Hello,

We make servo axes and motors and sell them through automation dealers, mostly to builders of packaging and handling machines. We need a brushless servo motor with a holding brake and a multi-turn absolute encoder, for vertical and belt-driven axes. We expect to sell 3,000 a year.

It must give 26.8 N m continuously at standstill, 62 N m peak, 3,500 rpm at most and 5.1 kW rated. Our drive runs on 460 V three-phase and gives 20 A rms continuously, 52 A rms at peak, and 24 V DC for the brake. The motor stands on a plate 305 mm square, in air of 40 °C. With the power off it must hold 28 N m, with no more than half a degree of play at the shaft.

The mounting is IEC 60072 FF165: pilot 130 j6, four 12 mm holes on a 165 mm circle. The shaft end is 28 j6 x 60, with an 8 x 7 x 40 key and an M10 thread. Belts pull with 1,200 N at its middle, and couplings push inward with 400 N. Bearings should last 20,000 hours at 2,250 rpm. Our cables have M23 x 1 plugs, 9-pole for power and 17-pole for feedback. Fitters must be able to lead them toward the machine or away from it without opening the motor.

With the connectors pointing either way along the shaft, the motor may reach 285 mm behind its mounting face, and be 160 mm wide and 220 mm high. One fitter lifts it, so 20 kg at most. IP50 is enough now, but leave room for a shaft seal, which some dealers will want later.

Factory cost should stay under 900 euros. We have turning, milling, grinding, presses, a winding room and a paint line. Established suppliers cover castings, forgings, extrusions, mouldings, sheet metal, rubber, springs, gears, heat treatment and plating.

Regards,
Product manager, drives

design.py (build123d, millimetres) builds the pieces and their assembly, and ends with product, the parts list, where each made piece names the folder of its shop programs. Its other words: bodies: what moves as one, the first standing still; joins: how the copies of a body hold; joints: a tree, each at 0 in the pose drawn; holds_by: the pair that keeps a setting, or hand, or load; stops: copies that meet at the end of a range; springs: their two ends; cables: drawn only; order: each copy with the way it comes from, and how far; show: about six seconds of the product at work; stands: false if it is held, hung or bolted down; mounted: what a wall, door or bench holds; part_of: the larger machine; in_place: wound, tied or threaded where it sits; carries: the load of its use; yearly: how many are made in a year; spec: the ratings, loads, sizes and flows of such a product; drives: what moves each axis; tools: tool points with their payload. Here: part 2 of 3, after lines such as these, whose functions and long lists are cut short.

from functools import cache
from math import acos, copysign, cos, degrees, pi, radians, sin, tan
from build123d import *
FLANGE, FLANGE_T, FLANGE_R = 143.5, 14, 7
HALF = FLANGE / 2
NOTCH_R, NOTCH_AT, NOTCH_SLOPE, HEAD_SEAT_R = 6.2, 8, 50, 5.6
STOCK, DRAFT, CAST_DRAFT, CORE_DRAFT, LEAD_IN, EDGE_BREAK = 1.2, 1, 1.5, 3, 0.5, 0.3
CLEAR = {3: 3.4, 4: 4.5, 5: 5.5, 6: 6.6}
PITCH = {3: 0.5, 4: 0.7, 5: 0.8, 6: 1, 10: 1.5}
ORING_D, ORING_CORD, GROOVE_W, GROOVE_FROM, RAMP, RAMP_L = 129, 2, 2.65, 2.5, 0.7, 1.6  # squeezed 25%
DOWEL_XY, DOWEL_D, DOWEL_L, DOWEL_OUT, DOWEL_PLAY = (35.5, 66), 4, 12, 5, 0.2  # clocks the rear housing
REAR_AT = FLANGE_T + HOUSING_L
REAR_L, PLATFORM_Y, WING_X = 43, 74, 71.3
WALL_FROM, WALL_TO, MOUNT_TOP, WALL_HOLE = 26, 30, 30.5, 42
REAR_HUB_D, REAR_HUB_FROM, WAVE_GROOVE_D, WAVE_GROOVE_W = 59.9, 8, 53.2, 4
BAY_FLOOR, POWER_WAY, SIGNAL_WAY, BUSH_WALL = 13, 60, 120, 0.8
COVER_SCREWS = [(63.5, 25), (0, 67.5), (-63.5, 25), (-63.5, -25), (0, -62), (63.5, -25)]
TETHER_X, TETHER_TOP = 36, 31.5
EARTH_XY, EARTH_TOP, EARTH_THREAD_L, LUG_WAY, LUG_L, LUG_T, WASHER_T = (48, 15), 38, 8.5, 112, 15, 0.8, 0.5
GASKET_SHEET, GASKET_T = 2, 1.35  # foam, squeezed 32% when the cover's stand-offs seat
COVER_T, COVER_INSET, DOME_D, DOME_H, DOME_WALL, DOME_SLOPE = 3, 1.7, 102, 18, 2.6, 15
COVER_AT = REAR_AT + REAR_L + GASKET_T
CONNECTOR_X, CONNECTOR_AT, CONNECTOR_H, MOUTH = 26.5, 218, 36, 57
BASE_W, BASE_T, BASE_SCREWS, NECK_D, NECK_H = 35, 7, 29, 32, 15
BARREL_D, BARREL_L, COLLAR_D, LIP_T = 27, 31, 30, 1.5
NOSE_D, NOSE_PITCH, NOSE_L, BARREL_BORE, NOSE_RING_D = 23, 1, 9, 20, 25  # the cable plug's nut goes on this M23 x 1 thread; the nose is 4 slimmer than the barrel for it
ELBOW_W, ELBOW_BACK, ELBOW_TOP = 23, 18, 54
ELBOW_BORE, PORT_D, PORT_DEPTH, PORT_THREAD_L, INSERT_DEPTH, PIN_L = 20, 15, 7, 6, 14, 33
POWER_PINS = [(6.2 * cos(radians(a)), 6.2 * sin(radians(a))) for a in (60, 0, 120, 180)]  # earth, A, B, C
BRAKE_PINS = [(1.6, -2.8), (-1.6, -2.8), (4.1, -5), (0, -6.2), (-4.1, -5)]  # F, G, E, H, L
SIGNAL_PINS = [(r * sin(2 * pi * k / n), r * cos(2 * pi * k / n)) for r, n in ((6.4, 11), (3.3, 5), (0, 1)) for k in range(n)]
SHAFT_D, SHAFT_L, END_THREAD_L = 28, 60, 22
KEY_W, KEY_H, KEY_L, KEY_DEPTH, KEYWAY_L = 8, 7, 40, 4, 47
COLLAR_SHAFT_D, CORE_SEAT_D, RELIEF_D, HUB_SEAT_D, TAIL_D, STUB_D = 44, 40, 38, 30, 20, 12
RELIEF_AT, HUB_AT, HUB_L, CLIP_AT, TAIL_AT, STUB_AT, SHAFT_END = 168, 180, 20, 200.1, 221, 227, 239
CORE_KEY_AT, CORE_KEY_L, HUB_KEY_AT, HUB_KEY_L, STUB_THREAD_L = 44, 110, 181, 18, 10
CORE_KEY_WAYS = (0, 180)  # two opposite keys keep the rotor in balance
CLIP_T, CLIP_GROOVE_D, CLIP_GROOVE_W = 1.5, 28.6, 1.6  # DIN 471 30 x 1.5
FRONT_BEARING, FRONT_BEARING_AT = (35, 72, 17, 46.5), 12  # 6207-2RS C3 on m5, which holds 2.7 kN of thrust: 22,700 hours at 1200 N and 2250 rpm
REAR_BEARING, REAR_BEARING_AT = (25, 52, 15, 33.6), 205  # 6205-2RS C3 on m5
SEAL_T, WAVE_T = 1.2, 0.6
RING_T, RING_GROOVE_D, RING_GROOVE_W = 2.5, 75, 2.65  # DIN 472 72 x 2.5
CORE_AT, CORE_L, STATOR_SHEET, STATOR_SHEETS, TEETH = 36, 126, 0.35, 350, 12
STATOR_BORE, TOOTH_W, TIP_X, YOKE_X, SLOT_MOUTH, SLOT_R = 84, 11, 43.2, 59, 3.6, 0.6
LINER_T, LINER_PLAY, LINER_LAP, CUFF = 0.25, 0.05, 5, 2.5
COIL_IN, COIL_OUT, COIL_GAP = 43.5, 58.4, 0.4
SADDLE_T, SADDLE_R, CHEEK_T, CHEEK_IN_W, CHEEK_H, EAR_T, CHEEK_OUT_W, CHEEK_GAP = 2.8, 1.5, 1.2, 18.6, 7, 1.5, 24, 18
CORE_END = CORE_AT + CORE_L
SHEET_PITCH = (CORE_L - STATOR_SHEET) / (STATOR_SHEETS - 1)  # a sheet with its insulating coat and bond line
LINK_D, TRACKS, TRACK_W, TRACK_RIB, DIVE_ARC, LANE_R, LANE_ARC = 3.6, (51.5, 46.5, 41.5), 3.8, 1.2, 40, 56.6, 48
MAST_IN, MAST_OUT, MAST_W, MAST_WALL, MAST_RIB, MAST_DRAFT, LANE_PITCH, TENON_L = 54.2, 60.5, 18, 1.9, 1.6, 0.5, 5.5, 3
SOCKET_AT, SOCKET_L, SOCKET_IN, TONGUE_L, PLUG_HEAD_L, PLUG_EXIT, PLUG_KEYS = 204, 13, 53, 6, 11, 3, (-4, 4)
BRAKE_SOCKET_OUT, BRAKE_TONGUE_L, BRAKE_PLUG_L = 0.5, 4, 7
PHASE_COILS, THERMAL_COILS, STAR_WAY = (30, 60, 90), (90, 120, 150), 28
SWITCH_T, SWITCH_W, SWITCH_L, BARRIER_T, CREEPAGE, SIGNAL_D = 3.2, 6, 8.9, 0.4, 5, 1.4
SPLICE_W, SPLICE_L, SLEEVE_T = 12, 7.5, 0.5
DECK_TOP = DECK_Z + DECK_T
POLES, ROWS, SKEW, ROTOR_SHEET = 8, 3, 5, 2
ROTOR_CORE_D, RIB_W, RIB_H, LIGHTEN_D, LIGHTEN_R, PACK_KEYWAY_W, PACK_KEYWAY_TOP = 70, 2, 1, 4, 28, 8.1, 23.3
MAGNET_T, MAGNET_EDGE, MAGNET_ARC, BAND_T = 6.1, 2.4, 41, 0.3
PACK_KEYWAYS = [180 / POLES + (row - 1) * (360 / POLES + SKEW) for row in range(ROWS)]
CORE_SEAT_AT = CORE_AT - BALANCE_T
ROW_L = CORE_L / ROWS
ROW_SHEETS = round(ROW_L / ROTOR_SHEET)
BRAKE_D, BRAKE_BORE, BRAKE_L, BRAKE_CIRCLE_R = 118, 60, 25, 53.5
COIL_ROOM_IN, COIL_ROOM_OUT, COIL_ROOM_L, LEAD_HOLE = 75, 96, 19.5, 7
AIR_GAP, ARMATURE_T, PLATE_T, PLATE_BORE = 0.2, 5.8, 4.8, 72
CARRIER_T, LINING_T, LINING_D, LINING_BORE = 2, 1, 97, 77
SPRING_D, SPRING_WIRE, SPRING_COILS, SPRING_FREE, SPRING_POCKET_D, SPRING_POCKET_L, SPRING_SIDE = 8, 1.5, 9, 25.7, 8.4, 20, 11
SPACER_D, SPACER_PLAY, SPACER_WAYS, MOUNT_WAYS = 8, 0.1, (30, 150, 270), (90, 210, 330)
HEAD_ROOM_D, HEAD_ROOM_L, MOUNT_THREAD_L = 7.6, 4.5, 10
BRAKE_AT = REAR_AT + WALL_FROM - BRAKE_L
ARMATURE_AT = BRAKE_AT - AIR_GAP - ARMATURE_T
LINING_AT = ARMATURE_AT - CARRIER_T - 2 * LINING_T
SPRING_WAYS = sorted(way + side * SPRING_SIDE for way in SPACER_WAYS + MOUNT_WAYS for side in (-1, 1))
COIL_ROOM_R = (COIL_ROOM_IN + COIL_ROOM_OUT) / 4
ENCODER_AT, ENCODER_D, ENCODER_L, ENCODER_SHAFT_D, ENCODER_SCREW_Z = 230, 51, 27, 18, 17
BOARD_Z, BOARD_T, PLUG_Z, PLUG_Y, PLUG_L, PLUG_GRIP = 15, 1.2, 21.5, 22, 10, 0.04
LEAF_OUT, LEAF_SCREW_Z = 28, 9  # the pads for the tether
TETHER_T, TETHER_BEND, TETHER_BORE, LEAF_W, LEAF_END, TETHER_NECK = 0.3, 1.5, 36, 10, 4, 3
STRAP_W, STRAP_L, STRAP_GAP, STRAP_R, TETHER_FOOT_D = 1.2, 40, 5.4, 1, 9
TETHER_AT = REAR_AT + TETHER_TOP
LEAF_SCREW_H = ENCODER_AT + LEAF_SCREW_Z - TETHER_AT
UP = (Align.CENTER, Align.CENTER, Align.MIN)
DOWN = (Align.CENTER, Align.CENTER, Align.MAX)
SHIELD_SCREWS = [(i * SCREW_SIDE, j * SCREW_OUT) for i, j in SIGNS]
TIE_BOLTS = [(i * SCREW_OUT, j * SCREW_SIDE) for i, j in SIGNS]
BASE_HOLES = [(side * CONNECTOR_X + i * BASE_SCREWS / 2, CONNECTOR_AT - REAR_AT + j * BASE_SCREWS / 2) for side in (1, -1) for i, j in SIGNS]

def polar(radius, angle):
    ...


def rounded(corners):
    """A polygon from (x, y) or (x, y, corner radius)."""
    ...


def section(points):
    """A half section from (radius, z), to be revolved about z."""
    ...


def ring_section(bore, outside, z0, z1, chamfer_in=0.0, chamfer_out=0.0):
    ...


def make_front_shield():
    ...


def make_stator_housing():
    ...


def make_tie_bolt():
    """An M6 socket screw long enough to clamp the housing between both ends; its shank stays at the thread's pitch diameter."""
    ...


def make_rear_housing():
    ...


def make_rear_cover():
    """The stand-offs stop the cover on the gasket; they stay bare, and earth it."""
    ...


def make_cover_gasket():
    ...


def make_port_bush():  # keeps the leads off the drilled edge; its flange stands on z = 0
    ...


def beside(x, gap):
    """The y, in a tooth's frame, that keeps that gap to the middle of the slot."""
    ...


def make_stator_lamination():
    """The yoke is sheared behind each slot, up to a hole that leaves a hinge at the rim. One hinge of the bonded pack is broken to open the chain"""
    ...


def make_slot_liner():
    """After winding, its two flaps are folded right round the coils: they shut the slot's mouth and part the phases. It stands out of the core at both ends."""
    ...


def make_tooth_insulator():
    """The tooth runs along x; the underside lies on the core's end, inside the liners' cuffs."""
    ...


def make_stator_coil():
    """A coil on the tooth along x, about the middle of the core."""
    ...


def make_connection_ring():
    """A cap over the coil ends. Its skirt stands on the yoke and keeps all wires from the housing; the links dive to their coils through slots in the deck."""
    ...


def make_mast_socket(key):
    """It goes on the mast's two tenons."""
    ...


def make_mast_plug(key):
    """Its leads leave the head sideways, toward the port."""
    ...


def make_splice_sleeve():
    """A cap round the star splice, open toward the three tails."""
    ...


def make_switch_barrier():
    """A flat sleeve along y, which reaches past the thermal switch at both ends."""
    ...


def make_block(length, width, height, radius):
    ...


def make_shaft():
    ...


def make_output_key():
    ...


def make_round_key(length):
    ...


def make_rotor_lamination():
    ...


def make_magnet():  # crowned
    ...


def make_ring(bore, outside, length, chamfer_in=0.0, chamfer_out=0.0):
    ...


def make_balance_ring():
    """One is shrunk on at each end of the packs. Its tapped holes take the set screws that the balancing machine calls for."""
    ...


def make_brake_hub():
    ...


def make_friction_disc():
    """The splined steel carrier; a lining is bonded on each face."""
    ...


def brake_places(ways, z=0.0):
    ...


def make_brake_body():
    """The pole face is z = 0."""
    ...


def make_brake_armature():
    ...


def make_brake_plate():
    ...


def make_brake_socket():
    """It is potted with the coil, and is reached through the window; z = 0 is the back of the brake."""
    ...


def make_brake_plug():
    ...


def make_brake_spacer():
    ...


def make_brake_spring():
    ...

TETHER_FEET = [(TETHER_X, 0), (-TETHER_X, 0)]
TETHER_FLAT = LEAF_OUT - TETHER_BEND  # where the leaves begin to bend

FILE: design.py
def tether_frame_sketch():
    """A window on each side leaves a slender strap, with a foot at its middle."""
    with BuildSketch() as frame:
        RectangleRounded(2 * TETHER_X + STRAP_W, 2 * (TETHER_FLAT - TETHER_NECK), 2 * STRAP_R)
        with GridLocations(2 * TETHER_X - STRAP_W - STRAP_GAP, 0, 2, 1):
            RectangleRounded(STRAP_GAP, STRAP_L, STRAP_R, mode=Mode.SUBTRACT)
        with Locations(TETHER_FEET):
            Circle(TETHER_FOOT_D / 2)
        fillet([v for v in frame.vertices() if STRAP_W < abs(v.Y) < TETHER_FOOT_D / 2], STRAP_R)
        with Locations(TETHER_FEET):
            Circle(CLEAR[3] / 2, mode=Mode.SUBTRACT)
        Rectangle(LEAF_W, 2 * TETHER_FLAT)
        Circle(TETHER_BORE / 2, mode=Mode.SUBTRACT)
    return frame.sketch


def make_encoder_tether():
    """Two upright leaves hold the encoder, and two straps in the frame's own plane hold the housing. Each pair bends across the shaft, and takes twist along its width or length."""
    inner, outer, top = LEAF_OUT, LEAF_OUT + TETHER_T, LEAF_SCREW_H + LEAF_END
    leaf = section([(TETHER_FLAT - 1, TETHER_T), (inner, TETHER_T, TETHER_BEND), (inner, top), (outer, top), (outer, 0, TETHER_BEND + TETHER_T), (TETHER_FLAT - 1, 0)])
    with BuildPart() as tether:
        extrude(tether_frame_sketch(), TETHER_T)
        for way in (90, 270):
            extrude(Rot(0, 0, way) * leaf, LEAF_W / 2, both=True)
        with Locations(Location((0, 0, LEAF_SCREW_H), (90, 0, 0))):
            Hole(CLEAR[3] / 2)
    return tether.part


def make_encoder_body():
    rim, bore = ENCODER_D / 2, ENCODER_SHAFT_D / 2 + 0.03
    with BuildPart() as body:
        revolve(section([(bore, 0), (rim - 1, 0), (rim, 1), (rim, BOARD_Z), (rim - 2.5, BOARD_Z), (rim - 2.5, 10), (bore, 10)]), Axis.Z)
        for side in (1, -1):  # a tapped pad for each leaf
            with Locations(Plane((0, side * LEAF_OUT, LEAF_SCREW_Z), z_dir=(0, side, 0))):
                Cylinder(3, 6.5, align=DOWN)
                Hole(1.5, 5.5)
    return body.part


def make_encoder_shaft():
    stub = SHAFT_END - ENCODER_AT
    with BuildPart() as shaft:
        revolve(section([(STUB_D / 2 + LEAD_IN, -2), (ENCODER_SHAFT_D / 2, -2), (ENCODER_SHAFT_D / 2, 12), (5, 12), (5, ENCODER_SCREW_Z), (2.15, ENCODER_SCREW_Z),
                         (2.15, stub), (STUB_D / 2, stub), (STUB_D / 2, LEAD_IN - 2)]), Axis.Z)
    return shaft.part


def plug_sketch(grip=0.0):
    """The plug's section, with its keying rib."""
    with BuildSketch() as plug:
        Rectangle(11 + grip, 4.6 + grip)
        with Locations((2, 2.5)):
            Rectangle(1.6, 1.4)
    return plug.sketch


def make_encoder_cap():
    rim, z0 = ENCODER_D / 2, BOARD_Z + BOARD_T
    with BuildPart() as cap:
        revolve(section([(rim, z0), (rim, ENCODER_L, 2), (4.5, ENCODER_L), (4.5, ENCODER_L - 1.2), (rim - 1.5, ENCODER_L - 1.2), (rim - 1.5, z0)]), Axis.Z)
        with Locations((0, PLUG_Y + 1.5, z0)):
            Box(14, 7, ENCODER_L - z0 - 1, align=UP)
        extrude(Plane.XZ.offset(-PLUG_Y) * Pos(0, PLUG_Z) * plug_sketch(), -PLUG_L, mode=Mode.SUBTRACT)
    return cap.part


def make_encoder_plug():
    with BuildPart() as plug:
        extrude(Plane.XZ * plug_sketch(PLUG_GRIP), -PLUG_L)
    return plug.part


# ---------------------------------------------------------------- connectors; the mouth faces -y

def make_connector_base():
    with BuildPart() as base:
        with BuildSketch():
            RectangleRounded(BASE_W, BASE_W, 3.5)
        extrude(amount=BASE_T)
        chamfer(base.edges().group_by(Axis.Z)[-1], 0.4)
        revolve(section([(0, BASE_T), (BASE_W / 2 - 0.5, BASE_T), (BASE_W / 2 - 0.5, NECK_H - 2, 2), (NECK_D / 2, NECK_H), (ELBOW_BORE / 2 + 1.5, NECK_H),
                         (ELBOW_BORE / 2 + 1.5, NECK_H + 4), (0, NECK_H + 4)]), Axis.Z)
        Hole(ELBOW_BORE / 2 - 0.5)
        revolve(ring_section(21.6, 25.4, 0, 1.15), Axis.Z, mode=Mode.SUBTRACT)  # O-ring groove
        with GridLocations(BASE_SCREWS, BASE_SCREWS, 2, 2):
            Hole(1.6)
    return base.part


def make_connector_elbow():
    front, low = BARREL_L - MOUTH, CONNECTOR_H - 13
    along = Plane.XZ.offset(-front)
    with BuildPart() as elbow:
        with BuildSketch(Plane.YZ):
            add(rounded([(front + 3, low), (-10, low), (-9, NECK_H + 2), (ELBOW_BACK - 1.5, NECK_H + 2), (ELBOW_BACK, CONNECTOR_H + 6),
                         (ELBOW_BACK - 2, ELBOW_TOP), (front + 3, CONNECTOR_H + 14.5)]))
        extrude(amount=ELBOW_W / 2, both=True)
        fillet([e for e in elbow.edges() if abs(e.center().X) > 1 and (e.center().Z > CONNECTOR_H + 13 or e.center().Y > 12)], 5)
        revolve(section([(0, NECK_H), (NECK_D / 2 - 0.5, NECK_H), (NECK_D / 2 - 0.5, NECK_H + 5), (ELBOW_W / 2 - 0.5, NECK_H + 11), (0, NECK_H + 11)]), Axis.Z)
        with Locations(along), Locations((0, CONNECTOR_H)):
            Cylinder(COLLAR_D / 2, 5, align=DOWN)
            with Locations((0, 0, -5)):
                Cone(ELBOW_W / 2 - 0.5, COLLAR_D / 2, 4, align=DOWN)
            with Locations((0, 0, front - ELBOW_BACK + 2)):
                Cylinder(7, 2.6, align=DOWN)  # back cap
            Cylinder(ELBOW_BORE / 2, 9 - front, align=DOWN, mode=Mode.SUBTRACT)
        Cylinder(ELBOW_BORE / 2 - 0.5, CONNECTOR_H + 8, align=UP, mode=Mode.SUBTRACT)
        Cylinder(ELBOW_BORE / 2 + 1.53, NECK_H + 4, align=UP, mode=Mode.SUBTRACT)
    return elbow.part


def make_connector_barrel(start):
    """z runs back from the mouth: the threaded nose, a groove for the O-ring, and the quick-lock collar."""
    nose, r, collar, bore, ring = NOSE_D / 2, BARREL_D / 2, COLLAR_D / 2, BARREL_BORE / 2, NOSE_RING_D / 2
    with BuildPart() as barrel:
        revolve(section([(bore, start), (nose - LEAD_IN, start), (nose, start + LEAD_IN), (nose, NOSE_L), (r, NOSE_L), (r, NOSE_L + 1), (ring, NOSE_L + 1),
                         (ring, NOSE_L + 3), (r, NOSE_L + 3), (r, 13), (collar - 0.5, 14), (collar - 0.5, 24), (r + 0.3, 24), (r + 0.3, 25.5), (collar, 26),
                         (collar, BARREL_L), (bore, BARREL_L)]), Axis.Z)
        with Locations((0, 0, 13)), PolarLocations(collar, 6):
            Box(2.6, 2.5, 11, align=UP, mode=Mode.SUBTRACT)
    return barrel.part


def make_connector_insert(pins, lined):
    """The insulator; the power one lines the mouth."""
    bore, lip = BARREL_BORE / 2, NOSE_D / 2 - 0.7 * NOSE_PITCH
    with BuildPart() as insert:
        with Locations((0, 0, INSERT_DEPTH if lined else INSERT_DEPTH - 5)):
            Cylinder(bore, BARREL_L - INSERT_DEPTH, align=UP)
        if lined:
            revolve(section([(bore - 1, 0), (lip, 0), (lip, LIP_T), (bore, LIP_T), (bore, INSERT_DEPTH), (bore - 1, INSERT_DEPTH)]), Axis.Z)
        else:
            with Locations((0, bore - 1, 3)):
                Box(2, 1.8, INSERT_DEPTH - 8, align=UP)  # key
        for d, places in pins:
            with Locations(places):
                Hole(d / 2, 2 * BARREL_L)
    return insert.part


def make_contact(d):
    with BuildPart() as pin:
        Cylinder(d / 2, PIN_L - 2, align=UP)
        fillet(pin.edges().group_by(Axis.Z)[0], 0.4 * d)
    return pin.part


def make_earth_lug():
    with BuildPart() as lug:
        Cylinder(4, LUG_T, align=UP)
        Box(LUG_L - 3, 3, LUG_T, align=(Align.MIN, Align.CENTER, Align.MIN))
        with Locations((LUG_L - 4, 0, 2.2)):
            Cylinder(2.1, 8, rotation=(0, 90, 0))
        Hole(2.15)
    return lug.part


# ---------------------------------------------------------------- standard parts

def make_cap_screw(d, length):
    """ISO 4762."""
    head, key = {3: (5.5, 2.5), 4: (7, 3), 5: (8.5, 4), 6: (10, 5)}[d]
    with BuildPart() as screw:
        revolve(section([(0, -length), (0.4 * d, -length), (d / 2, 0.1 * d - length), (d / 2, 0),
                         (head / 2, 0), (head / 2, 0.9 * d), (head / 2 - 0.1 * d, d), (0, d)]), Axis.Z)
        with BuildSketch(Plane.XY.offset(d)):
            RegularPolygon(key / 2, 6, major_radius=False)
        extrude(amount=-0.55 * d, mode=Mode.SUBTRACT)
    return screw.part


def make_button_screw(d, length):
    """ISO 7380."""
    head, height, key = 0.95 * d, 0.55 * d, {3: 2, 4: 2.5}[d]
    with BuildPart() as screw:
        with BuildSketch(Plane.XZ):
            with BuildLine():
                rim = Polyline((0.39 * d, height), (0, height), (0, -length), (0.39 * d, -length), (d / 2, 0.12 * d - length), (d / 2, 0), (head, 0), (head, 0.085 * d))
                RadiusArc(rim @ 1, rim @ 0, -1.15 * d)
            make_face()
        revolve(axis=Axis.Z)
        with BuildSketch(Plane.XY.offset(height)):
            RegularPolygon(key / 2, 6, major_radius=False)
        extrude(amount=-0.35 * d, mode=Mode.SUBTRACT)
    return screw.part


def make_dowel():
    """ISO 2338."""
    with BuildPart() as dowel:
        Cylinder(DOWEL_D / 2, DOWEL_L, align=UP)
        chamfer(dowel.edges().filter_by(GeomType.CIRCLE), EDGE_BREAK)
    return dowel.part


def make_o_ring(bore, cord):
    with BuildPart() as ring:
        Torus((bore + cord) / 2, cord / 2)
    return ring.part


def raceway(bearing):
    """Radius of the ball circle and of a ball."""
    bore, outside = bearing[:2]
    return (bore + outside) / 4, 0.15 * (outside - bore)


def make_inner_ring(bearing):
    bore, _, width, shoulder = bearing
    circle, ball = raceway(bearing)
    with BuildPart() as ring:
        revolve(ring_section(bore, shoulder, 0, width, 1), Axis.Z)
        with Locations((0, 0, width / 2)):
            Torus(circle, ball, mode=Mode.SUBTRACT)
    return ring.part


def make_outer_ring(bearing):
    bore, outside, width, shoulder = bearing
    circle, ball = raceway(bearing)
    with BuildPart() as ring:
        revolve(ring_section(bore + outside - shoulder, outside, 0, width, 0, 1), Axis.Z)
        with Locations((0, 0, width / 2)):
            Torus(circle, ball + 0.02, mode=Mode.SUBTRACT)
        for z in (0, width - SEAL_T - EDGE_BREAK):
            revolve(ring_section(bore, outside - 6, z, z + SEAL_T + EDGE_BREAK), Axis.Z, mode=Mode.SUBTRACT)
    return ring.part


def make_ball_set(bearing):
    """Nine balls in their cage."""
    circle, ball = raceway(bearing)
    middle = bearing[2] / 2
    with BuildPart() as balls:
        revolve(ring_section(2 * circle - 3, 2 * circle + 3, middle - 1, middle + 1), Axis.Z)
        with Locations((0, 0, middle)), PolarLocations(circle, 9, 20):
            Sphere(ball)
    return balls.part


def make_bearing_seal(bearing):
    return make_ring(bearing[3] + 0.06, bearing[1] - 6, SEAL_T)


def make_bore_ring():
    """DIN 472, with its gap toward -y."""
    outside, eye, spread = RING_GROOVE_D / 2, 33.5, 23
    eyes = [polar(eye, -90 + side * spread) for side in (1, -1)]
    with BuildPart() as ring:
        with BuildSketch():
            Circle(outside)
            with Locations((0, -1.5)):
                Circle(outside - 4.9, mode=Mode.SUBTRACT)
            Polygon((0, 0), polar(50, -90 - spread + 4), polar(50, -90 + spread - 4), align=None, mode=Mode.SUBTRACT)
            with Locations(eyes):
                Circle(3.8)
                Circle(1.5, mode=Mode.SUBTRACT)
        extrude(amount=RING_T)
    return ring.part


def make_shaft_ring():
    """DIN 471, with its gap toward -y."""
    bore = CLIP_GROOVE_D / 2
    with BuildPart() as ring:
        with BuildSketch():
            with Locations((0, 0.8)):
                Circle(bore + 2.7)
            with Locations((3.3, -16.6), (-3.3, -16.6)):
                Circle(2.6)
                Circle(1, mode=Mode.SUBTRACT)
            Circle(bore, mode=Mode.SUBTRACT)
            Rectangle(2, 25, align=(Align.CENTER, Align.MAX), mode=Mode.SUBTRACT)
        extrude(amount=CLIP_T)
    return ring.part


def make_wave_spring():
    """Four waves, as fitted behind the rear bearing; it is split, and springs out into its groove."""
    rise = REAR_AT + WALL_FROM - REAR_BEARING_AT - REAR_BEARING[2] - WAVE_T
    half = [(4, 0), (13.5, rise), (17.5, rise), (21.5, 0), (27, 0)]
    wave = [(-x, z) for x, z in reversed(half)] + half
    with BuildPart() as spring:
        extrude(section(wave + [(x, z + WAVE_T) for x, z in reversed(wave)]), 27, both=True)
        revolve(ring_section(45, WAVE_GROOVE_D - 0.2, -1, 4), Axis.Z, mode=Mode.INTERSECT)
        Box(4, 30, 10, align=(Align.CENTER, Align.MAX, Align.CENTER), mode=Mode.SUBTRACT)
    return spring.part


# ---------------------------------------------------------------- places

MOTOR = Plane((0, 0, HALF), x_dir=(-1, 0, 0), z_dir=(0, 1, 0)).location
FORWARD = Rot(180, 0, 0)


def station(z, x=0.0, y=0.0, turn=0.0):
    return MOTOR * Pos(x, y, z) * Rot(0, 0, turn)


def connector(side):
    """The foot of the power (-1) or feedback (1) connector."""
    return Pos(side * CONNECTOR_X, CONNECTOR_AT, HALF + PLATFORM_Y)


def mouth(side):
    return connector(side) * Plane((0, -MOUTH, CONNECTOR_H), x_dir=(-1, 0, 0), z_dir=(0, 1, 0)).location


TOOTH_WAYS = [k * 360 / TEETH for k in range(TEETH)]
MAGNET_PLACES = [(CORE_AT + row * ROW_L, 90 - keyway + k * 360 / POLES) for row, keyway in enumerate(PACK_KEYWAYS) for k in range(POLES)]
SWITCH_X, SWITCH_Z = COIL_OUT + BARRIER_T + SWITCH_T / 2, CORE_END + SADDLE_T + BARRIER_T
PLUG_AT = SOCKET_AT + SOCKET_L

if __name__ == "__main__":
    stator_sheet, rotor_sheet, insulator, coil, liner = make_stator_lamination(), make_rotor_lamination(), make_tooth_insulator(), make_stator_coil(), make_slot_liner()
    magnet, spring, spacer, lining = make_magnet(), make_brake_spring(), make_brake_spacer(), make_ring(LINING_BORE, LINING_D, LINING_T)
    base, elbow = make_connector_base(), make_connector_elbow()
    thick_pin, thin_pin = make_contact(2), make_contact(1)
    housing_ring, base_ring, barrel_ring = make_o_ring(ORING_D, ORING_CORD), make_o_ring(22, 1.5), make_o_ring(NOSE_RING_D, 1.5)
    front_seal, rear_seal = make_bearing_seal(FRONT_BEARING), make_bearing_seal(REAR_BEARING)
    shield_screw, tie_bolt, brake_screw, mount_screw = make_cap_screw(6, 20), make_tie_bolt(), make_cap_screw(4, 35), make_cap_screw(5, 12)
    cover_screw, base_screw, tether_screw = make_button_screw(4, 12), make_cap_screw(3, 12), make_button_screw(3, 5)
    port_bush, balance_ring, core_key = make_port_bush(), make_balance_ring(), make_round_key(CORE_KEY_L)
    switch, barrier = make_block(SWITCH_T, SWITCH_W, SWITCH_L, 0.5), make_switch_barrier()
    warning_label = make_block(28, 28, 0.2, 2)
    groove = GROOVE_FROM + GROOVE_W / 2
    assembly = Compound(children=[
        station(0) * make_front_shield(),  # Front shield-1
        station(FLANGE_T) * make_stator_housing(),  # Stator housing-1
        station(REAR_AT) * make_rear_housing(),  # Rear housing-1
        station(REAR_AT + REAR_L - (GASKET_SHEET - GASKET_T) / 2) * make_cover_gasket(),  # Cover gasket-1
        station(COVER_AT) * make_rear_cover(),  # Rear cover-1
        *[station(z) * housing_ring for z in (FLANGE_T + groove, REAR_AT - groove)],  # Housing O-ring
        *[station(NOTCH_AT, x, y) * FORWARD * shield_screw for x, y in SHIELD_SCREWS],  # Shield screw
        *[station(NOTCH_AT, x, y) * FORWARD * tie_bolt for x, y in TIE_BOLTS],  # Tie bolt
        *[station(COVER_AT + COVER_T, x, y) * cover_screw for x, y in COVER_SCREWS],  # Cover screw
        station(REAR_AT + DOWEL_OUT - DOWEL_L, *DOWEL_XY) * make_dowel(),  # Dowel-1
        *[connector(side) * port_bush for side in (-1, 1)],  # Port bush
        station(REAR_AT - 55, HALF) * Rot(0, 90, 0) * make_block(80, 28, 0.2, 2),  # Rating label-1
        *[station(75, side * HALF) * Rot(0, side * 90, 0) * warning_label for side in (1, -1)],  # Warning label
        *[station(CORE_AT + k * SHEET_PITCH) * stator_sheet for k in range(STATOR_SHEETS)],  # Stator lamination
        *[station(CORE_AT - CUFF, turn=way + 180 / TEETH) * liner for way in TOOTH_WAYS],  # Slot liner
        *[station(z, turn=way) * flip * insulator for z, flip in ((CORE_AT, FORWARD), (CORE_END, Rot())) for way in TOOTH_WAYS],  # Tooth insulator
        *[station(CORE_AT + CORE_L / 2, turn=way) * coil for way in TOOTH_WAYS],  # Stator coil
        *[station(SWITCH_Z, *polar(SWITCH_X, way), way) * switch for way in THERMAL_COILS],  # Thermal switch
        *[station(SWITCH_Z, *polar(SWITCH_X, way), way) * barrier for way in THERMAL_COILS],  # Switch barrier
        station(CORE_END) * make_connection_ring(),  # Connection ring-1
        station(CORE_END + DECK_TOP + SLEEVE_T, turn=STAR_WAY) * Pos(TRACKS[1], -SLEEVE_T / 2) * make_block(SPLICE_W, SPLICE_L, TRACK_W - 2 * SLEEVE_T, 0.6),  # Star splice-1
        station(CORE_END + DECK_TOP, *polar(TRACKS[1], STAR_WAY), STAR_WAY) * make_splice_sleeve(),  # Splice sleeve-1
        station(SOCKET_AT, turn=POWER_WAY) * make_mast_socket(PLUG_KEYS[0]),  # Phase socket-1
        station(PLUG_AT, turn=POWER_WAY) * make_mast_plug(PLUG_KEYS[0]),  # Phase plug-1
        station(SOCKET_AT, turn=SIGNAL_WAY) * make_mast_socket(PLUG_KEYS[1]),  # Thermal socket-1
        station(PLUG_AT, turn=SIGNAL_WAY) * make_mast_plug(PLUG_KEYS[1]),  # Thermal plug-1
        station(0) * make_shaft(),  # Shaft-1
        station(-SHAFT_L, 0, SHAFT_D / 2 - KEY_DEPTH) * make_output_key(),  # Output key-1
        *[station(CORE_KEY_AT + CORE_KEY_L / 2, turn=way) * Pos(0, CORE_SEAT_D / 2 - KEY_DEPTH) * core_key for way in CORE_KEY_WAYS],  # Core key
        station(HUB_KEY_AT + HUB_KEY_L / 2, 0, HUB_SEAT_D / 2 - KEY_DEPTH) * make_round_key(HUB_KEY_L),  # Hub key-1
        *[station(z + k * ROTOR_SHEET, turn=way) * rotor_sheet for z, way in MAGNET_PLACES[::POLES] for k in range(ROW_SHEETS)],  # Rotor lamination
        *[station(z + 0.1, turn=way) * magnet for z, way in MAGNET_PLACES],  # Magnet
        station(CORE_AT) * make_ring(ROTOR_CORE_D + 2 * MAGNET_T, ROTOR_CORE_D + 2 * (MAGNET_T + BAND_T), CORE_L),  # Magnet band-1
        *[station(z) * balance_ring for z in (CORE_SEAT_AT, CORE_END)],  # Balance ring
        station(HUB_AT, turn=90) * make_brake_hub(),  # Brake hub-1
        station(CLIP_AT) * make_shaft_ring(),  # Hub circlip-1
        station(FRONT_BEARING_AT) * make_inner_ring(FRONT_BEARING),  # Front bearing inner ring-1
        station(FRONT_BEARING_AT) * make_outer_ring(FRONT_BEARING),  # Front bearing outer ring-1
        station(FRONT_BEARING_AT) * make_ball_set(FRONT_BEARING),  # Front bearing balls-1
        *[station(FRONT_BEARING_AT + z) * front_seal for z in (EDGE_BREAK, FRONT_BEARING[2] - SEAL_T - EDGE_BREAK)],  # Front bearing seal
        station(FRONT_BEARING_AT - RING_T, turn=-4) * make_bore_ring(),  # Bearing circlip-1
        station(REAR_BEARING_AT) * make_inner_ring(REAR_BEARING),  # Rear bearing inner ring-1
        station(REAR_BEARING_AT) * make_outer_ring(REAR_BEARING),  # Rear bearing outer ring-1
        station(REAR_BEARING_AT) * make_ball_set(REAR_BEARING),  # Rear bearing balls-1
        *[station(REAR_BEARING_AT + z) * rear_seal for z in (EDGE_BREAK, REAR_BEARING[2] - SEAL_T - EDGE_BREAK)],  # Rear bearing seal
        station(REAR_BEARING_AT + REAR_BEARING[2]) * make_wave_spring(),  # Wave spring-1
        station(BRAKE_AT) * make_brake_body(),  # Brake body-1
        station(BRAKE_AT + 0.5) * make_ring(COIL_ROOM_IN + 0.2, COIL_ROOM_OUT - 0.2, COIL_ROOM_L - 0.5),  # Brake coil-1
        station(BRAKE_AT + BRAKE_L, *polar(COIL_ROOM_R, POWER_WAY)) * make_brake_socket(),  # Brake socket-1
        station(BRAKE_AT + BRAKE_L + BRAKE_SOCKET_OUT, *polar(COIL_ROOM_R, POWER_WAY)) * make_brake_plug(),  # Brake plug-1
        *[station(BRAKE_AT - AIR_GAP, x, y) * spring for x, y, _ in brake_places(SPRING_WAYS)],  # Brake spring
        *[station(LINING_AT, x, y) * spacer for x, y, _ in brake_places(SPACER_WAYS)],  # Brake spacer
        station(ARMATURE_AT) * make_brake_armature(),  # Brake armature-1
        station(LINING_AT + LINING_T, turn=90) * make_friction_disc(),  # Friction disc-1
        *[station(z) * lining for z in (LINING_AT, ARMATURE_AT - LINING_T)],  # Brake lining
        station(LINING_AT - PLATE_T) * make_brake_plate(),  # Brake plate-1
        *[station(BRAKE_AT + BRAKE_L - HEAD_ROOM_L, x, y) * brake_screw for x, y, _ in brake_places(SPACER_WAYS)],  # Brake screw
        *[station(REAR_AT + MOUNT_TOP, x, y) * mount_screw for x, y, _ in brake_places(MOUNT_WAYS)],  # Brake mounting screw
        station(ENCODER_AT) * make_encoder_body(),  # Encoder body-1
        station(ENCODER_AT) * make_encoder_shaft(),  # Encoder shaft-1
        station(ENCODER_AT + 12) * make_ring(10, 42, 1),  # Encoder code disc-1
        station(ENCODER_AT + BOARD_Z) * make_ring(12, ENCODER_D, BOARD_T),  # Encoder board-1
        station(ENCODER_AT) * make_encoder_cap(),  # Encoder cap-1
        station(ENCODER_AT + PLUG_Z, 0, PLUG_Y) * make_encoder_plug(),  # Encoder plug-1
        station(ENCODER_AT + ENCODER_SCREW_Z) * make_cap_screw(4, 16),  # Encoder screw-1
        station(TETHER_AT) * make_encoder_tether(),  # Encoder tether-1
        *[station(ENCODER_AT + LEAF_SCREW_Z, 0, side * (LEAF_OUT + TETHER_T)) * Rot(-90 * side, 0, 0) * tether_screw for side in (1, -1)],  # Tether screw
        *[station(REAR_AT + TETHER_TOP + TETHER_T, x, y) * tether_screw for x, y in TETHER_FEET],  # Tether screw
        station(REAR_AT + EARTH_TOP, *EARTH_XY, LUG_WAY) * make_earth_lug(),  # Earth lug-1
        station(REAR_AT + EARTH_TOP + LUG_T, *EARTH_XY) * make_ring(4.3, 9, WASHER_T),  # Earth washer-1
        station(REAR_AT + EARTH_TOP + LUG_T + WASHER_T, *EARTH_XY) * make_cap_screw(4, 8),  # Earth screw-1
        connector(-1) * base,  # Power base-1
        connector(-1) * elbow,  # Power elbow-1
        mouth(-1) * make_connector_barrel(LIP_T),  # Power barrel-1
        mouth(-1) * make_connector_insert([(2, POWER_PINS), (1, BRAKE_PINS)], True),  # Power insert-1
        *[mouth(-1) * Pos(x, y, 2) * thick_pin for x, y in POWER_PINS],  # Power contact
        *[mouth(-1) * Pos(x, y, 6) * thin_pin for x, y in BRAKE_PINS],  # Brake contact
        connector(1) * base,  # Feedback base-1
        connector(1) * elbow,  # Feedback elbow-1
        mouth(1) * make_connector_barrel(0),  # Feedback barrel-1
        mouth(1) * make_connector_insert([(1, SIGNAL_PINS)], False),  # Feedback insert-1
        *[mouth(1) * Pos(x, y, 2) * thin_pin for x, y in SIGNAL_PINS],  # Feedback contact
        *[connector(side) * Pos(0, 0, 0.575) * base_ring for side in (-1, 1)],  # Base O-ring
        *[mouth(side) * Pos(0, 0, NOSE_L + 2) * barrel_ring for side in (-1, 1)],  # Barrel O-ring

        *[Pos(x, REAR_AT + y, HALF + PLATFORM_Y + BASE_T) * base_screw for x, y in BASE_HOLES],  # Connector screw
    ])


# ---------------------------------------------------------------- wiring

FRONT, BACK, TOP, DOWNWARD = [0, -1, 0], [0, 1, 0], [0, 0, 1], [0, 0, -1]
PLATFORM_Z = HALF + PLATFORM_Y
PHASE_COLOURS = ("brown", "black", "blue")


def spot(x, y, z):
    """A point of the motor's frame in the product's."""
    return [-x, z, HALF + y]


def heading(angle, out=0.0, round_=0.0, back=0.0):
    """A direction from its radial, tangential and axial shares at that angle."""
    (x, y), (u, v) = polar(out, angle), polar(round_, angle + 90)
    return [-x - u, back, y + v]


def on_ring(radius, angle, z, **way):
    return ["frame", spot(*polar(radius, angle), z), heading(angle, **way)]


def on_tooth(way, x, y, z, **direction):
    """A point in the frame of the tooth or mast at that angle."""
    (a, b), (u, v) = polar(x, way), polar(y, way + 90)
    return ["frame", spot(a + u, b + v, z), heading(way, **direction)]


def on_coil(way, x, y, **direction):
    """Where a lead leaves the rear end turn of the coil at that angle."""
    return on_tooth(way, x, y, CORE_END + SADDLE_T + beside(x, COIL_GAP) - TOOTH_W / 2 - LINER_T, **direction)


def in_room(x, y, z, direction):
    """A point of the encoder room, z from the rear housing's joint face."""
    u, v, w = direction
    return ["frame", spot(x, y, REAR_AT + z), [-u, w, v]]


def to_contact(side, pin, neck, rear):
    """Up through the port and the neck, and forward to the crimp barrel of a contact; neck is (x, z) off the swivel's axis."""
    body, x, z = "power elbow" if side < 0 else "feedback elbow", -side * CONNECTOR_X, CONNECTOR_AT + neck[1]
    height, bend = PLATFORM_Y + CONNECTOR_H + pin[1], 12.5 if side < 0 else 9
    return [["frame", spot(x + neck[0], PLATFORM_Y - PORT_DEPTH + 2, z), TOP], [body, spot(x + neck[0], height - bend, z), TOP],
            [body, spot(x + (neck[0] + pin[0]) / 2, height, z - bend), FRONT], [body, spot(x + pin[0], height, CONNECTOR_AT - MOUTH + rear), FRONT]]


def from_plug(way, lane):
    return [*on_tooth(way, MAST_OUT, lane * LANE_PITCH, PLUG_AT + PLUG_EXIT)[:2], TOP]


def wire(d, colour, through):
    return {"d": d, "finish": colour + " plastic", "through": through}


def stator_wires():
    """Each phase, in a silicone-glass sleeve for 4 kV: the lead up the mast, three links from coil to coil, and the tail to the star splice."""
    wires, level, dive = [], CORE_END + DECK_TOP + TRACK_W / 2, DIVE_ARC // 2 + 2
    for lane, way, track, colour in zip((-1, 0, 1), PHASE_COILS, TRACKS, PHASE_COLOURS):
        start = on_coil(way, LANE_R, -6 * lane, round_=-lane, back=0.6)
        bend = [on_ring(LANE_R, POWER_WAY + 13 * lane, level + 2.5, round_=-lane, back=0.6)] * abs(lane)
        wires.append(wire(LINK_D, colour, [start, *bend, *(on_tooth(POWER_WAY, LANE_R, lane * LANE_PITCH, z, back=1) for z in (ARMATURE_AT + 1, SOCKET_AT))]))
        x = max(track, COIL_IN + 0.3)
        for first in range(way, way + 360, 90):
            if first < way + 270:
                ways, end = (first + dive, first + 45, first + 90 - dive), on_coil(first + 90, x, -2, round_=1, back=-0.9, out=0.5 * (x - track))
            else:
                ways = range(first + dive, 345 + STAR_WAY, 15)
                end = on_tooth(STAR_WAY, TRACKS[1] + 0.8 * (track - TRACKS[1]), -(SPLICE_L + SLEEVE_T) / 2, level, round_=1, out=0.1 + 0.05 * (TRACKS[1] - track))
            leave = on_coil(first, x, 2, round_=1, back=0.9, out=0.5 * (track - x))
            wires.append(wire(LINK_D, colour, [leave, *(on_ring(track, a, level, round_=1) for a in ways), end]))
    return wires


def thermal_wires():
    """Three switches in series, one on each phase; their leads have double insulation, and a mast and plug of their own."""
    z, inner, outer, mouth_y = SWITCH_Z + SWITCH_L - 0.9, SWITCH_X - SWITCH_T / 4, SWITCH_X + SWITCH_T / 4, SWITCH_W / 2 + CREEPAGE
    wires = [wire(SIGNAL_D, "white", [*(on_tooth(a, outer, y, z, round_=1) for y in (SWITCH_W / 2, mouth_y)),
                                      *(on_tooth(b, outer, -y, z, round_=1) for y in (mouth_y, SWITCH_W / 2))]) for a, b in zip(THERMAL_COILS, THERMAL_COILS[1:])]
    for way, toward in ((THERMAL_COILS[0], 1), (THERMAL_COILS[-1], -1)):
        wires.append(wire(SIGNAL_D, "white", [
            *(on_tooth(way, inner, toward * y, z, round_=toward) for y in (SWITCH_W / 2, mouth_y)),
            on_ring(LANE_R + 0.8, SIGNAL_WAY - 13 * toward, z + 0.5, round_=toward, back=0.3, out=-0.2),
            *(on_tooth(SIGNAL_WAY, LANE_R, -toward * LANE_PITCH, at, back=1) for at in (z + 9, SOCKET_AT))]))
    return wires


def harnesses():
    """From the plugs and the earth lug to the contacts; each crimp contact comes down through the port, and clicks into its plug."""
    lug_x, lug_y = (a + b for a, b in zip(EARTH_XY, polar(LUG_L, LUG_WAY)))
    earth, *phases = POWER_PINS
    wires = [wire(2.8, "green", [["frame", spot(lug_x, lug_y, REAR_AT + EARTH_TOP + 2.2), heading(LUG_WAY, out=1)], in_room(34, 50, 35, (-0.35, 1, -0.5)),
                                 *to_contact(-1, earth, (2.8, 3), PIN_L)])]
    for lane, pin, neck, colour in zip((-1, 0, 1), phases, ((4.9, -1), (-2.4, 1.5), (-4.4, -1.4)), PHASE_COLOURS):
        wires.append(wire(2.8, colour, [from_plug(POWER_WAY, lane), *to_contact(-1, pin, neck, PIN_L)]))
    x, y = polar(COIL_ROOM_R, POWER_WAY)
    for k, colour in enumerate(("white", "black")):
        top, side = WALL_FROM + BRAKE_SOCKET_OUT + BRAKE_PLUG_L, 1 - 2 * k
        wires.append(wire(1.5, colour, [in_room(x + side, y, top, (0, 0, 1)), in_room(x + side + 1.5, y + 6, top + 5.5, (0.3, 1, 0)),
                                        in_room(CONNECTOR_X + side - 1, y + 20, top, (0, 1, -0.9)), *to_contact(-1, BRAKE_PINS[k], (0, 5.4 - 1.7 * k), PIN_L + 4)]))
    neck = lambda pin: (0.75 * pin[0], 0.75 * pin[1])
    for lane, number in ((-1, 13), (1, 14)):
        pin = SIGNAL_PINS[number - 1]
        wires.append(wire(SIGNAL_D, "white", [from_plug(SIGNAL_WAY, lane), *to_contact(1, pin, neck(pin), PIN_L)]))
    for k, (number, colour) in enumerate(zip((1, 2, 3, 4, 5, 6, 11, 12), ("black", "white", "red", "pink", "violet", "yellow", "orange", "grey"))):
        pin, across, level = SIGNAL_PINS[number - 1], 2 * (k // 2) - 3, 2 * (k % 2) - 1
        wires.append(wire(1, colour, [in_room(across, PLUG_Y + PLUG_L, ENCODER_AT - REAR_AT + PLUG_Z + level, (0, 1, 0)),
                                      in_room(across - 6, 41 + level, 47, (-0.9, 0.3, -1)), in_room(across - 22, 50, 37 + level, (-0.5, 1, -0.3)),
                                      in_room(across - CONNECTOR_X, 61 + level, 30, (0, 0.5, -1)), *to_contact(1, pin, neck(pin), PIN_L)]))
    return wires


def copies(name, count, first=1):
    return [f"{name}-{k}" for k in range(first, first + count)]


def bearing_parts(end):
    return [f"{end} bearing {part}" for part in ("inner ring-1", "balls-1", "outer ring-1", "seal-1", "seal-2")]


def one_by_one(names, way, travel):
    return [{"put": [name], "from": way, "travel": travel} for name in names]


def put(names, way, travel):
    return {"put": names, "from": way, "travel": travel}


def made(folder, material, finish):
    return {"folder": folder, "material": material, "finish": finish}


def bought(name, material, finish, **more):
    return {"bought": name, "material": material, "finish": finish, **more}


PAINT = "#343637 paint"
SPLICE = "insulated parallel crimp splice 10 mm2"
SWITCH = "bimetal thermal switch 160 C, normally closed, 500 V 2.5 A, in an aramid and polyimide sleeve tested at 6 kV"
POWER_PLUG = "M23 swivelling right-angle power receptacle, 9 poles, 630 V 30 A, M23x1 thread, 35 mm flange"
SIGNAL_PLUG = "M23 swivelling right-angle signal receptacle, 17 poles, M23x1 thread, 35 mm flange"
ENCODER = "multi-turn sine-cosine encoder 51 mm, hollow shaft 12, 1024 periods, 4096 turns, 9 V 0.7 W, to 120 C"
BIG_BEARING, SMALL_BEARING = (f"ball bearing {size}, FKM seals, polyurea grease" for size in ("6207-2RS C3, 35 x 72 x 17", "6205-2RS C3, 25 x 52 x 15"))
STATOR_STACK, ROTOR_STACK = copies("Stator lamination", STATOR_SHEETS), copies("Rotor lamination", ROWS * ROW_SHEETS)
ROTOR_PACKS = [ROTOR_STACK[row * ROW_SHEETS:(row + 1) * ROW_SHEETS] for row in range(ROWS)]
MAGNETS, COILS, LINERS, INSULATORS = copies("Magnet", ROWS * POLES), copies("Stator coil", TEETH), copies("Slot liner", TEETH), copies("Tooth insulator", 2 * TEETH)
POWER_HEAD = ["Power elbow-1", "Power barrel-1", "Power insert-1", *copies("Power contact", len(POWER_PINS)), *copies("Brake contact", len(BRAKE_PINS))]
SIGNAL_HEAD = ["Feedback elbow-1", "Feedback barrel-1", "Feedback insert-1", *copies("Feedback contact", len(SIGNAL_PINS))]
ENCODER_PARTS = ["Encoder body-1", "Encoder shaft-1", "Encoder code disc-1", "Encoder board-1", "Encoder cap-1"]
BUSHES, LININGS, BALANCE_RINGS, CORE_KEYS = copies("Port bush", 2), copies("Brake lining", 2), copies("Balance ring", 2), copies("Core key", len(CORE_KEY_WAYS))
SWITCHES, BARRIERS = copies("Thermal switch", len(THERMAL_COILS)), copies("Switch barrier", len(THERMAL_COILS))
NOSE_THREAD = [{"male": True, "d": NOSE_D, "pitch": NOSE_PITCH, "from": [0, 0, LIP_T], "to": [0, 0, NOSE_L]}]

product = {
    "name": "Servo motor with brake and multi-turn encoder, 165 mm frame",
    "yearly": 3000,
    "pieces": {
        "Front shield": {**made("front_shield", "aluminium A356", "aluminium"), "inside": "#4a4c4d paint"},  # turned faces bright, cast faces painted
        "Stator housing": made("stator_housing", "aluminium 6063-T6", PAINT),
        "Rear housing": made("rear_housing", "aluminium A356", PAINT),
        "Rear cover": made("rear_cover", "aluminium A380", PAINT),
        "Tie bolt": made("tie_bolt", "bolt steel 23MnB4", "blackened steel"),
        "Cover gasket": made("cover_gasket", "foam", "black rubber"),  # closed-cell silicone sponge
        "Port bush": made("port_bush", "rubber FKM", "black rubber"),
        "Stator lamination": made("stator_lamination", "electrical steel M270-35A", "steel"),
        "Rotor lamination": made("rotor_lamination", "steel DC01", "steel"),
        "Tooth insulator": made("tooth_insulator", "PPS-GF40", "#b89b6a plastic"),
        "Connection ring": made("connection_ring", "PPS-GF40", "#b89b6a plastic"),
        "Shaft": made("shaft", "steel C45", "steel"),
        "Balance ring": made("balance_ring", "free-cutting steel 11SMnPb30", "steel"),
        "Brake hub": made("brake_hub", "steel C45", "blackened steel"),
        "Brake body": made("brake_body", "mild steel S235", "zinc steel"),
        "Brake armature": made("brake_armature", "mild steel S235", "steel"),
        "Brake plate": made("brake_plate", "mild steel S235", "steel"),
        "Brake spacer": made("brake_spacer", "free-cutting steel 11SMnPb30", "steel"),
        "Brake spring": made("brake_spring", "stainless steel 304", "stainless steel"),
        "Friction disc": made("friction_disc", "mild steel S235", "steel"),
        "Encoder tether": made("encoder_tether", "stainless spring steel 301", "stainless steel"),
        "Stator coil": bought("enamelled copper winding wire, class H, 21 turns of 2 x 1.5 mm", "copper", "copper", grams=204),
        "Brake coil": bought("enamelled copper winding wire, 690 turns of 0.45 mm, potted, 24 V 29 W", "copper", "copper", grams=275),
        "Brake lining": bought("organic friction lining for holding brakes, ring 97 x 77 x 1, friction 0.4 on steel, to 250 C", "friction lining", "#4a3a2c plastic", grams=5.5),
        "Slot liner": bought("aramid slot insulation paper 0.25", "card", "#e9dfb8 plastic", grams=2.8, flexible=True),  # aramid, class H
        "Magnet": bought("NdFeB arc magnet N45UH, 27 x 42 x 6.1", "NdFeB", "nickel", grams=41.1),
        "Magnet band": bought("glass fibre and epoxy banding tape 0.3", "glass fibre", "#b9b47a plastic", grams=18.7, flexible=True),
        "Thermal switch": bought(SWITCH, "PPS-GF40", "white plastic", grams=1),
        "Switch barrier": bought(SWITCH, "polyimide", "#c98a2b plastic", grams=0.2),
        "Phase socket": bought("keyed crimp socket, 3 poles, 5.5 mm pitch, 630 V 30 A", "PPS-GF40", "black plastic", grams=4),
        "Phase plug": bought("keyed right-angle crimp plug, 3 poles, 5.5 mm pitch, 630 V 30 A", "PPS-GF40", "black plastic", grams=4),
        "Thermal socket": bought("keyed crimp socket, 2 poles, 11 mm pitch", "PPS-GF40", "white plastic", grams=3),
        "Thermal plug": bought("keyed right-angle crimp plug, 2 poles, 11 mm pitch", "PPS-GF40", "white plastic", grams=3),
        "Brake socket": bought("keyed round socket, 2 poles, 60 V 3 A", "PPS-GF40", "black plastic", grams=0.4),
        "Brake plug": bought("keyed round crimp plug, 2 poles, 60 V 3 A", "PPS-GF40", "black plastic", grams=0.6),
        "Star splice": bought(SPLICE, "copper", "tin", grams=2),
        "Splice sleeve": bought(SPLICE, "PPS-GF40", "#b89b6a plastic", grams=0.1),
        "Output key": bought("parallel key DIN 6885 B 8 x 7 x 40", "steel C45", "steel"),
        "Core key": bought("parallel key DIN 6885 A 8 x 7 x 110", "steel C45", "steel"),
        "Hub key": bought("parallel key DIN 6885 A 8 x 7 x 18", "steel C45", "steel"),
        "Front bearing inner ring": bought(BIG_BEARING, "bearing steel 100Cr6", "steel", grams=82),
        "Front bearing outer ring": bought(BIG_BEARING, "bearing steel 100Cr6", "steel", grams=132),
        "Front bearing balls": bought(BIG_BEARING, "bearing steel 100Cr6", "steel", grams=62),
        "Front bearing seal": bought(BIG_BEARING, "rubber FKM", "black rubber", grams=5),
        "Rear bearing inner ring": bought(SMALL_BEARING, "bearing steel 100Cr6", "steel", grams=39),
        "Rear bearing outer ring": bought(SMALL_BEARING, "bearing steel 100Cr6", "steel", grams=61),
        "Rear bearing balls": bought(SMALL_BEARING, "bearing steel 100Cr6", "steel", grams=25),
        "Rear bearing seal": bought(SMALL_BEARING, "rubber FKM", "black rubber", grams=2),
        "Bearing circlip": bought("circlip DIN 472 72 x 2.5", "spring steel", "blackened steel", flexible=True),
        "Hub circlip": bought("circlip DIN 471 30 x 1.5", "spring steel", "blackened steel", flexible=True),
        "Wave spring": bought("split wave spring for a 52 mm bearing, 45 x 53 x 0.6, free height 3.6, 200 N at 2", "spring steel", "blackened steel", flexible=True),
        "Housing O-ring": {"bought": "ORING 129x2", "material": "rubber FKM"},
        "Base O-ring": {"bought": "ORING 22x1.5", "material": "rubber FKM"},
        "Barrel O-ring": {"bought": "ORING 25x1.5", "material": "rubber FKM"},
        "Encoder body": bought(ENCODER, "aluminium 6061-T6", "aluminium", grams=75,
                               threads=[{"male": False, "d": 3, "pitch": PITCH[3], "from": [0, side * LEAF_OUT, LEAF_SCREW_Z],
                                         "to": [0, side * (LEAF_OUT - 5.5), LEAF_SCREW_Z]} for side in (1, -1)]),
        "Encoder shaft": bought(ENCODER, "stainless steel 304", "stainless steel", grams=20),
        "Encoder code disc": bought(ENCODER, "glass", "clear", grams=3),
        "Encoder board": bought(ENCODER, "FR4", "green plastic", grams=12),
        "Encoder cap": bought(ENCODER, "PBT-GF30", "dark grey plastic", grams=8),
        "Encoder plug": bought("keyed crimp plug, 8 poles, 2 mm pitch", "PBT-GF30", "white plastic", grams=0.6),
        "Earth lug": bought("ring terminal M4, 2.5 mm2", "copper", "tin", grams=1.2),
        "Power base": bought(POWER_PLUG, "zinc", "#232526 paint", grams=35),
        "Power elbow": bought(POWER_PLUG, "zinc", "#2b2d2e paint", grams=55),
        "Power barrel": bought(POWER_PLUG, "zinc", "nickel", grams=30, threads=NOSE_THREAD),
        "Power insert": bought(POWER_PLUG, "PA6-GF30", "#3a1c1a plastic", grams=9),
        "Power contact": bought(POWER_PLUG, "brass C360", "nickel", grams=0.8),
        "Brake contact": bought(POWER_PLUG, "brass C360", "brass", grams=0.2),
        "Feedback base": bought(SIGNAL_PLUG, "zinc", "#232526 paint", grams=35),
        "Feedback elbow": bought(SIGNAL_PLUG, "zinc", "#2b2d2e paint", grams=55),
        "Feedback barrel": bought(SIGNAL_PLUG, "zinc", "nickel", grams=33, threads=NOSE_THREAD),
        "Feedback insert": bought(SIGNAL_PLUG, "PBT-GF30", "#7a5a40 plastic", grams=9),
        "Feedback contact": bought(SIGNAL_PLUG, "brass C360", "brass", grams=0.2),
        "Rating label": bought("self-adhesive polyester rating label 80 x 28", "PET", "light grey plastic", grams=0.5),
        "Warning label": bought("self-adhesive polyester hot-surface warning label 28 x 28, ISO 7010 W017", "PET", "yellow plastic", grams=0.2),
        "Dowel": {"bought": "ISO2338 4x12"},
        # Every screw and tie bolt goes in with threadlocker
        "Shield screw": {"bought": "ISO4762 M6x20", "finish": "blackened steel"},
        "Cover screw": {"bought": "ISO7380 M4x12", "finish": "blackened steel"},
        "Brake screw": {"bought": "ISO4762 M4x35"},
        "Brake mounting screw": {"bought": "ISO4762 M5x12"},
        "Encoder screw": {"bought": "ISO4762 M4x16"},
        "Tether screw": {"bought": "ISO7380 M3x5"},
        "Earth screw": {"bought": "ISO4762 M4x8"},
        "Earth washer": {"bought": "DIN137 M4"},
        "Connector screw": {"bought": "ISO4762 M3x12", "finish": "blackened steel"},
    },
    "bodies": {
        "frame": ["Front shield-1"],
        # The balls go round at 0.4 of the shaft's speed, and the friction disc floats along its splines
        "rotor": ["Shaft-1", "Output key-1", *CORE_KEYS, "Hub key-1", *ROTOR_STACK, *MAGNETS, "Magnet band-1", *BALANCE_RINGS, "Brake hub-1", "Hub circlip-1",
                  "Friction disc-1", *LININGS, *bearing_parts("Front")[:2], *bearing_parts("Rear")[:2], "Encoder shaft-1", "Encoder code disc-1", "Encoder screw-1"],
        "armature": ["Brake armature-1"],
        "power elbow": [*POWER_HEAD, "Barrel O-ring-1"],
        "feedback elbow": [*SIGNAL_HEAD, "Barrel O-ring-2"],
    },
    "joins": [
        # The phosphated sheets are bonded into packs; housing, rotor packs and balance rings go on hot; the stator's other glue is its impregnating resin
        *[[a, b, "glue"] for pack in (STATOR_STACK, *ROTOR_PACKS) for a, b in zip(pack, pack[1:])],
        *[[sheet, "Stator housing-1", "press"] for sheet in STATOR_STACK],
        *[[piece, "Shaft-1", "press"] for piece in ROTOR_STACK + BALANCE_RINGS],
        *[[magnet, ROTOR_STACK[k // POLES * ROW_SHEETS + ROW_SHEETS // 2], "glue"] for k, magnet in enumerate(MAGNETS)],
        *[["Magnet band-1", magnet, "glue"] for magnet in MAGNETS[::POLES]],
        *[[liner, STATOR_STACK[STATOR_SHEETS // 2], "glue"] for liner in LINERS],
        *[[insulator, STATOR_STACK[-(k // TEETH)], "glue"] for k, insulator in enumerate(INSULATORS)],
        *[[coil, insulator, "glue"] for coil, insulator in zip(2 * COILS, INSULATORS)],
        *[[barrier, COILS[TOOTH_WAYS.index(way)], "glue"] for barrier, way in zip(BARRIERS, THERMAL_COILS)],
        ["Connection ring-1", STATOR_STACK[-1], "glue"],  # the links, laced through its deck, tie it down too
        *[[piece, "Connection ring-1", "glue"] for piece in ("Splice sleeve-1", "Phase socket-1", "Thermal socket-1")],
        ["Brake coil-1", "Brake body-1", "glue"], ["Brake socket-1", "Brake body-1", "glue"], *[[lining, "Friction disc-1", "glue"] for lining in LININGS],
        *[[key, "Shaft-1", "press"] for key in ("Output key-1", *CORE_KEYS, "Hub key-1")],
        ["Brake hub-1", "Shaft-1", "glue"],  # retaining compound, against fretting on the key
        ["Dowel-1", "Stator housing-1", "press"],
        *[[bush, "Rear housing-1", "glue"] for bush in BUSHES],
        ["Front bearing inner ring-1", "Shaft-1", "press"], ["Rear bearing inner ring-1", "Shaft-1", "press"],
        ["Encoder plug-1", "Encoder cap-1", "press"], *[[f"{name} plug-1", f"{name} socket-1", "press"] for name in ("Phase", "Thermal", "Brake")],  # friction latches
        ["Rating label-1", "Stator housing-1", "glue"], *[[label, "Stator housing-1", "glue"] for label in copies("Warning label", 2)],
    ],
    "joints": [
        {"name": "shaft", "type": "hinge", "on": "frame", "moves": "rotor", "at": spot(0, 0, FRONT_BEARING_AT + FRONT_BEARING[2] / 2), "axis": FRONT},
        # The brake coil pulls the armature back
        {"name": "brake release", "type": "slide", "on": "frame", "moves": "armature", "at": spot(0, 0, ARMATURE_AT), "axis": BACK, "range": [0, AIR_GAP]},
        # Each connector swings outward from facing the shaft to facing away from it
        {"name": "power swivel", "type": "hinge", "on": "frame", "moves": "power elbow", "at": [-CONNECTOR_X, CONNECTOR_AT, PLATFORM_Z + NECK_H], "axis": TOP,
         "range": [-180, 0], "holds_by": ["Power base-1", "Power elbow-1"]},
        {"name": "feedback swivel", "type": "hinge", "on": "frame", "moves": "feedback elbow", "at": [CONNECTOR_X, CONNECTOR_AT, PLATFORM_Z + NECK_H], "axis": TOP,
         "range": [0, 180], "holds_by": ["Feedback base-1", "Feedback elbow-1"]},
    ],
    "stops": [{"joint": "brake release", "at": 0, "between": ["Brake armature-1", LININGS[1]]},
              {"joint": "brake release", "at": AIR_GAP, "between": ["Brake armature-1", "Brake body-1"]}],
    "springs": [{"copy": name, "from": ["armature", spot(x, y, BRAKE_AT - AIR_GAP)], "to": ["frame", spot(x, y, BRAKE_AT + SPRING_POCKET_L)]}
                for name, (x, y, _) in zip(copies("Brake spring", len(SPRING_WAYS)), brake_places(SPRING_WAYS))],
    "drives": [{"joint": "shaft", "by": ["Stator coil-1", "Magnet-1"], "rated": 26.8, "peak": 62, "speed": 3500 * 6, "brake": True}],
    "tools": [{"on": "Shaft-1", "at": spot(0, 0, -SHAFT_L / 2), "payload_kg": 122}],  # the rated 1200 N of belt pull
    "carries": [{"on": ["Shaft-1"], "newtons": 1200}],
    # Supply rails, all from the drive in its cabinet, which also holds safe torque off, the brake relay and its suppressor:
    #   inverter, 460 V three-phase, 20 A rms at stall and 73 A peak: power contacts A, B, C, 2.5 mm2 leads, phase plug, four coils each, star splice
    #   protective earth: earth contact, 2.5 mm2 lead, ring lug on the rear housing; the other housings are bonded through their bare joint faces
    #   brake output, 24 V DC 1.2 A: contacts F and G, 0.5 mm2 leads, brake plug, brake coil
    #   encoder supply, 9 V DC 80 mA: feedback contacts 11 and 12; sine 1 and 2, cosine 3 and 4, data 5 and 6; all through the encoder plug
    #   thermal input, 24 V DC 10 mA: feedback contacts 13 and 14, thermal plug, three thermal switches in series
    "cables": stator_wires() + thermal_wires() + harnesses(),
    "order": [
        {"put": ["Stator housing-1"]},
        put(["Dowel-1"], BACK, 15),
        {"group": "stator", "steps": [
            {"put": STATOR_STACK[:1]}, *one_by_one(STATOR_STACK[1:], BACK, 1),
            put(LINERS, BACK, CORE_L + 10), put(INSULATORS[:TEETH], FRONT, 15), put(INSULATORS[TEETH:], BACK, 15),
            {"put": COILS, "in_place": "wound"},  # on the chain of teeth opened out, which is then rolled shut and its seam welded
            *[put([switch, barrier], BACK, 15) for switch, barrier in zip(SWITCHES, BARRIERS)],
            put(["Connection ring-1"], BACK, 20), put(["Star splice-1", "Splice sleeve-1"], BACK, 15), put(["Phase socket-1", "Thermal socket-1"], BACK, 10)]},
        put(["@stator"], FRONT, PLUG_AT),
        {"group": "front", "steps": [
            {"put": ["Front shield-1"]}, put(bearing_parts("Front"), FRONT, 40),
            put(["Bearing circlip-1"], FRONT, 20), put(["Housing O-ring-1"], BACK, 20)]},
        {"group": "rotor", "steps": [
            {"put": ["Shaft-1"]}, put(BALANCE_RINGS[:1], BACK, SHAFT_END), put(CORE_KEYS[:1], TOP, 15), put(CORE_KEYS[1:], DOWNWARD, 15),
            *one_by_one(ROTOR_STACK + BALANCE_RINGS[1:], BACK, SHAFT_END - CORE_AT + 5),
            *[put([magnet], heading(way, out=1), 15) for magnet, (_, way) in zip(MAGNETS, MAGNET_PLACES)],
            {"put": ["Magnet band-1"], "in_place": "wound"}, put(["Hub key-1"], TOP, 15), *one_by_one(["Brake hub-1", "Hub circlip-1"], BACK, 65),
            # The rotor is whole here, and is balanced at its two rings to G2.5, with a half key in the output keyway (ISO 21940-32)
            put(bearing_parts("Rear"), BACK, 40), put(["@front"], FRONT, 100)]},
        put(["@rotor"], FRONT, SHAFT_END),
        put(copies("Shield screw", 4), FRONT, 35),
        {"group": "lined disc", "steps": [{"put": ["Friction disc-1"]}, put(LININGS[:1], FRONT, 10), put(LININGS[1:], BACK, 10)]},
        {"group": "brake", "steps": [
            {"put": ["Brake body-1"]}, put(["Brake coil-1"], FRONT, 25), put(["Brake socket-1"], BACK, 10),
            put(copies("Brake spring", len(SPRING_WAYS)), FRONT, 25), put(copies("Brake spacer", 3), FRONT, 15),
            # The disc is centred on an arbor while the screws are drawn up; the springs then hold it there
            *one_by_one(["Brake armature-1", "@lined disc", "Brake plate-1"], FRONT, 15), put(copies("Brake screw", 3), BACK, 45)]},
        {"group": "rear", "steps": [
            {"put": ["Rear housing-1"]}, put(["Housing O-ring-2"], FRONT, 15), put(["Wave spring-1"], FRONT, 35), put(["@brake"], FRONT, 40),
            put(copies("Brake mounting screw", 3), BACK, 30), put(BUSHES, TOP, 15)]},
        # One fit after the other, in mm from home: masts 35, bearing 16, splines 11 with the shaft turned slowly and the joint still open, spigot 7, dowel 5
        put(["@rear"], BACK, 65),
        put(copies("Tie bolt", 4), FRONT, 213),
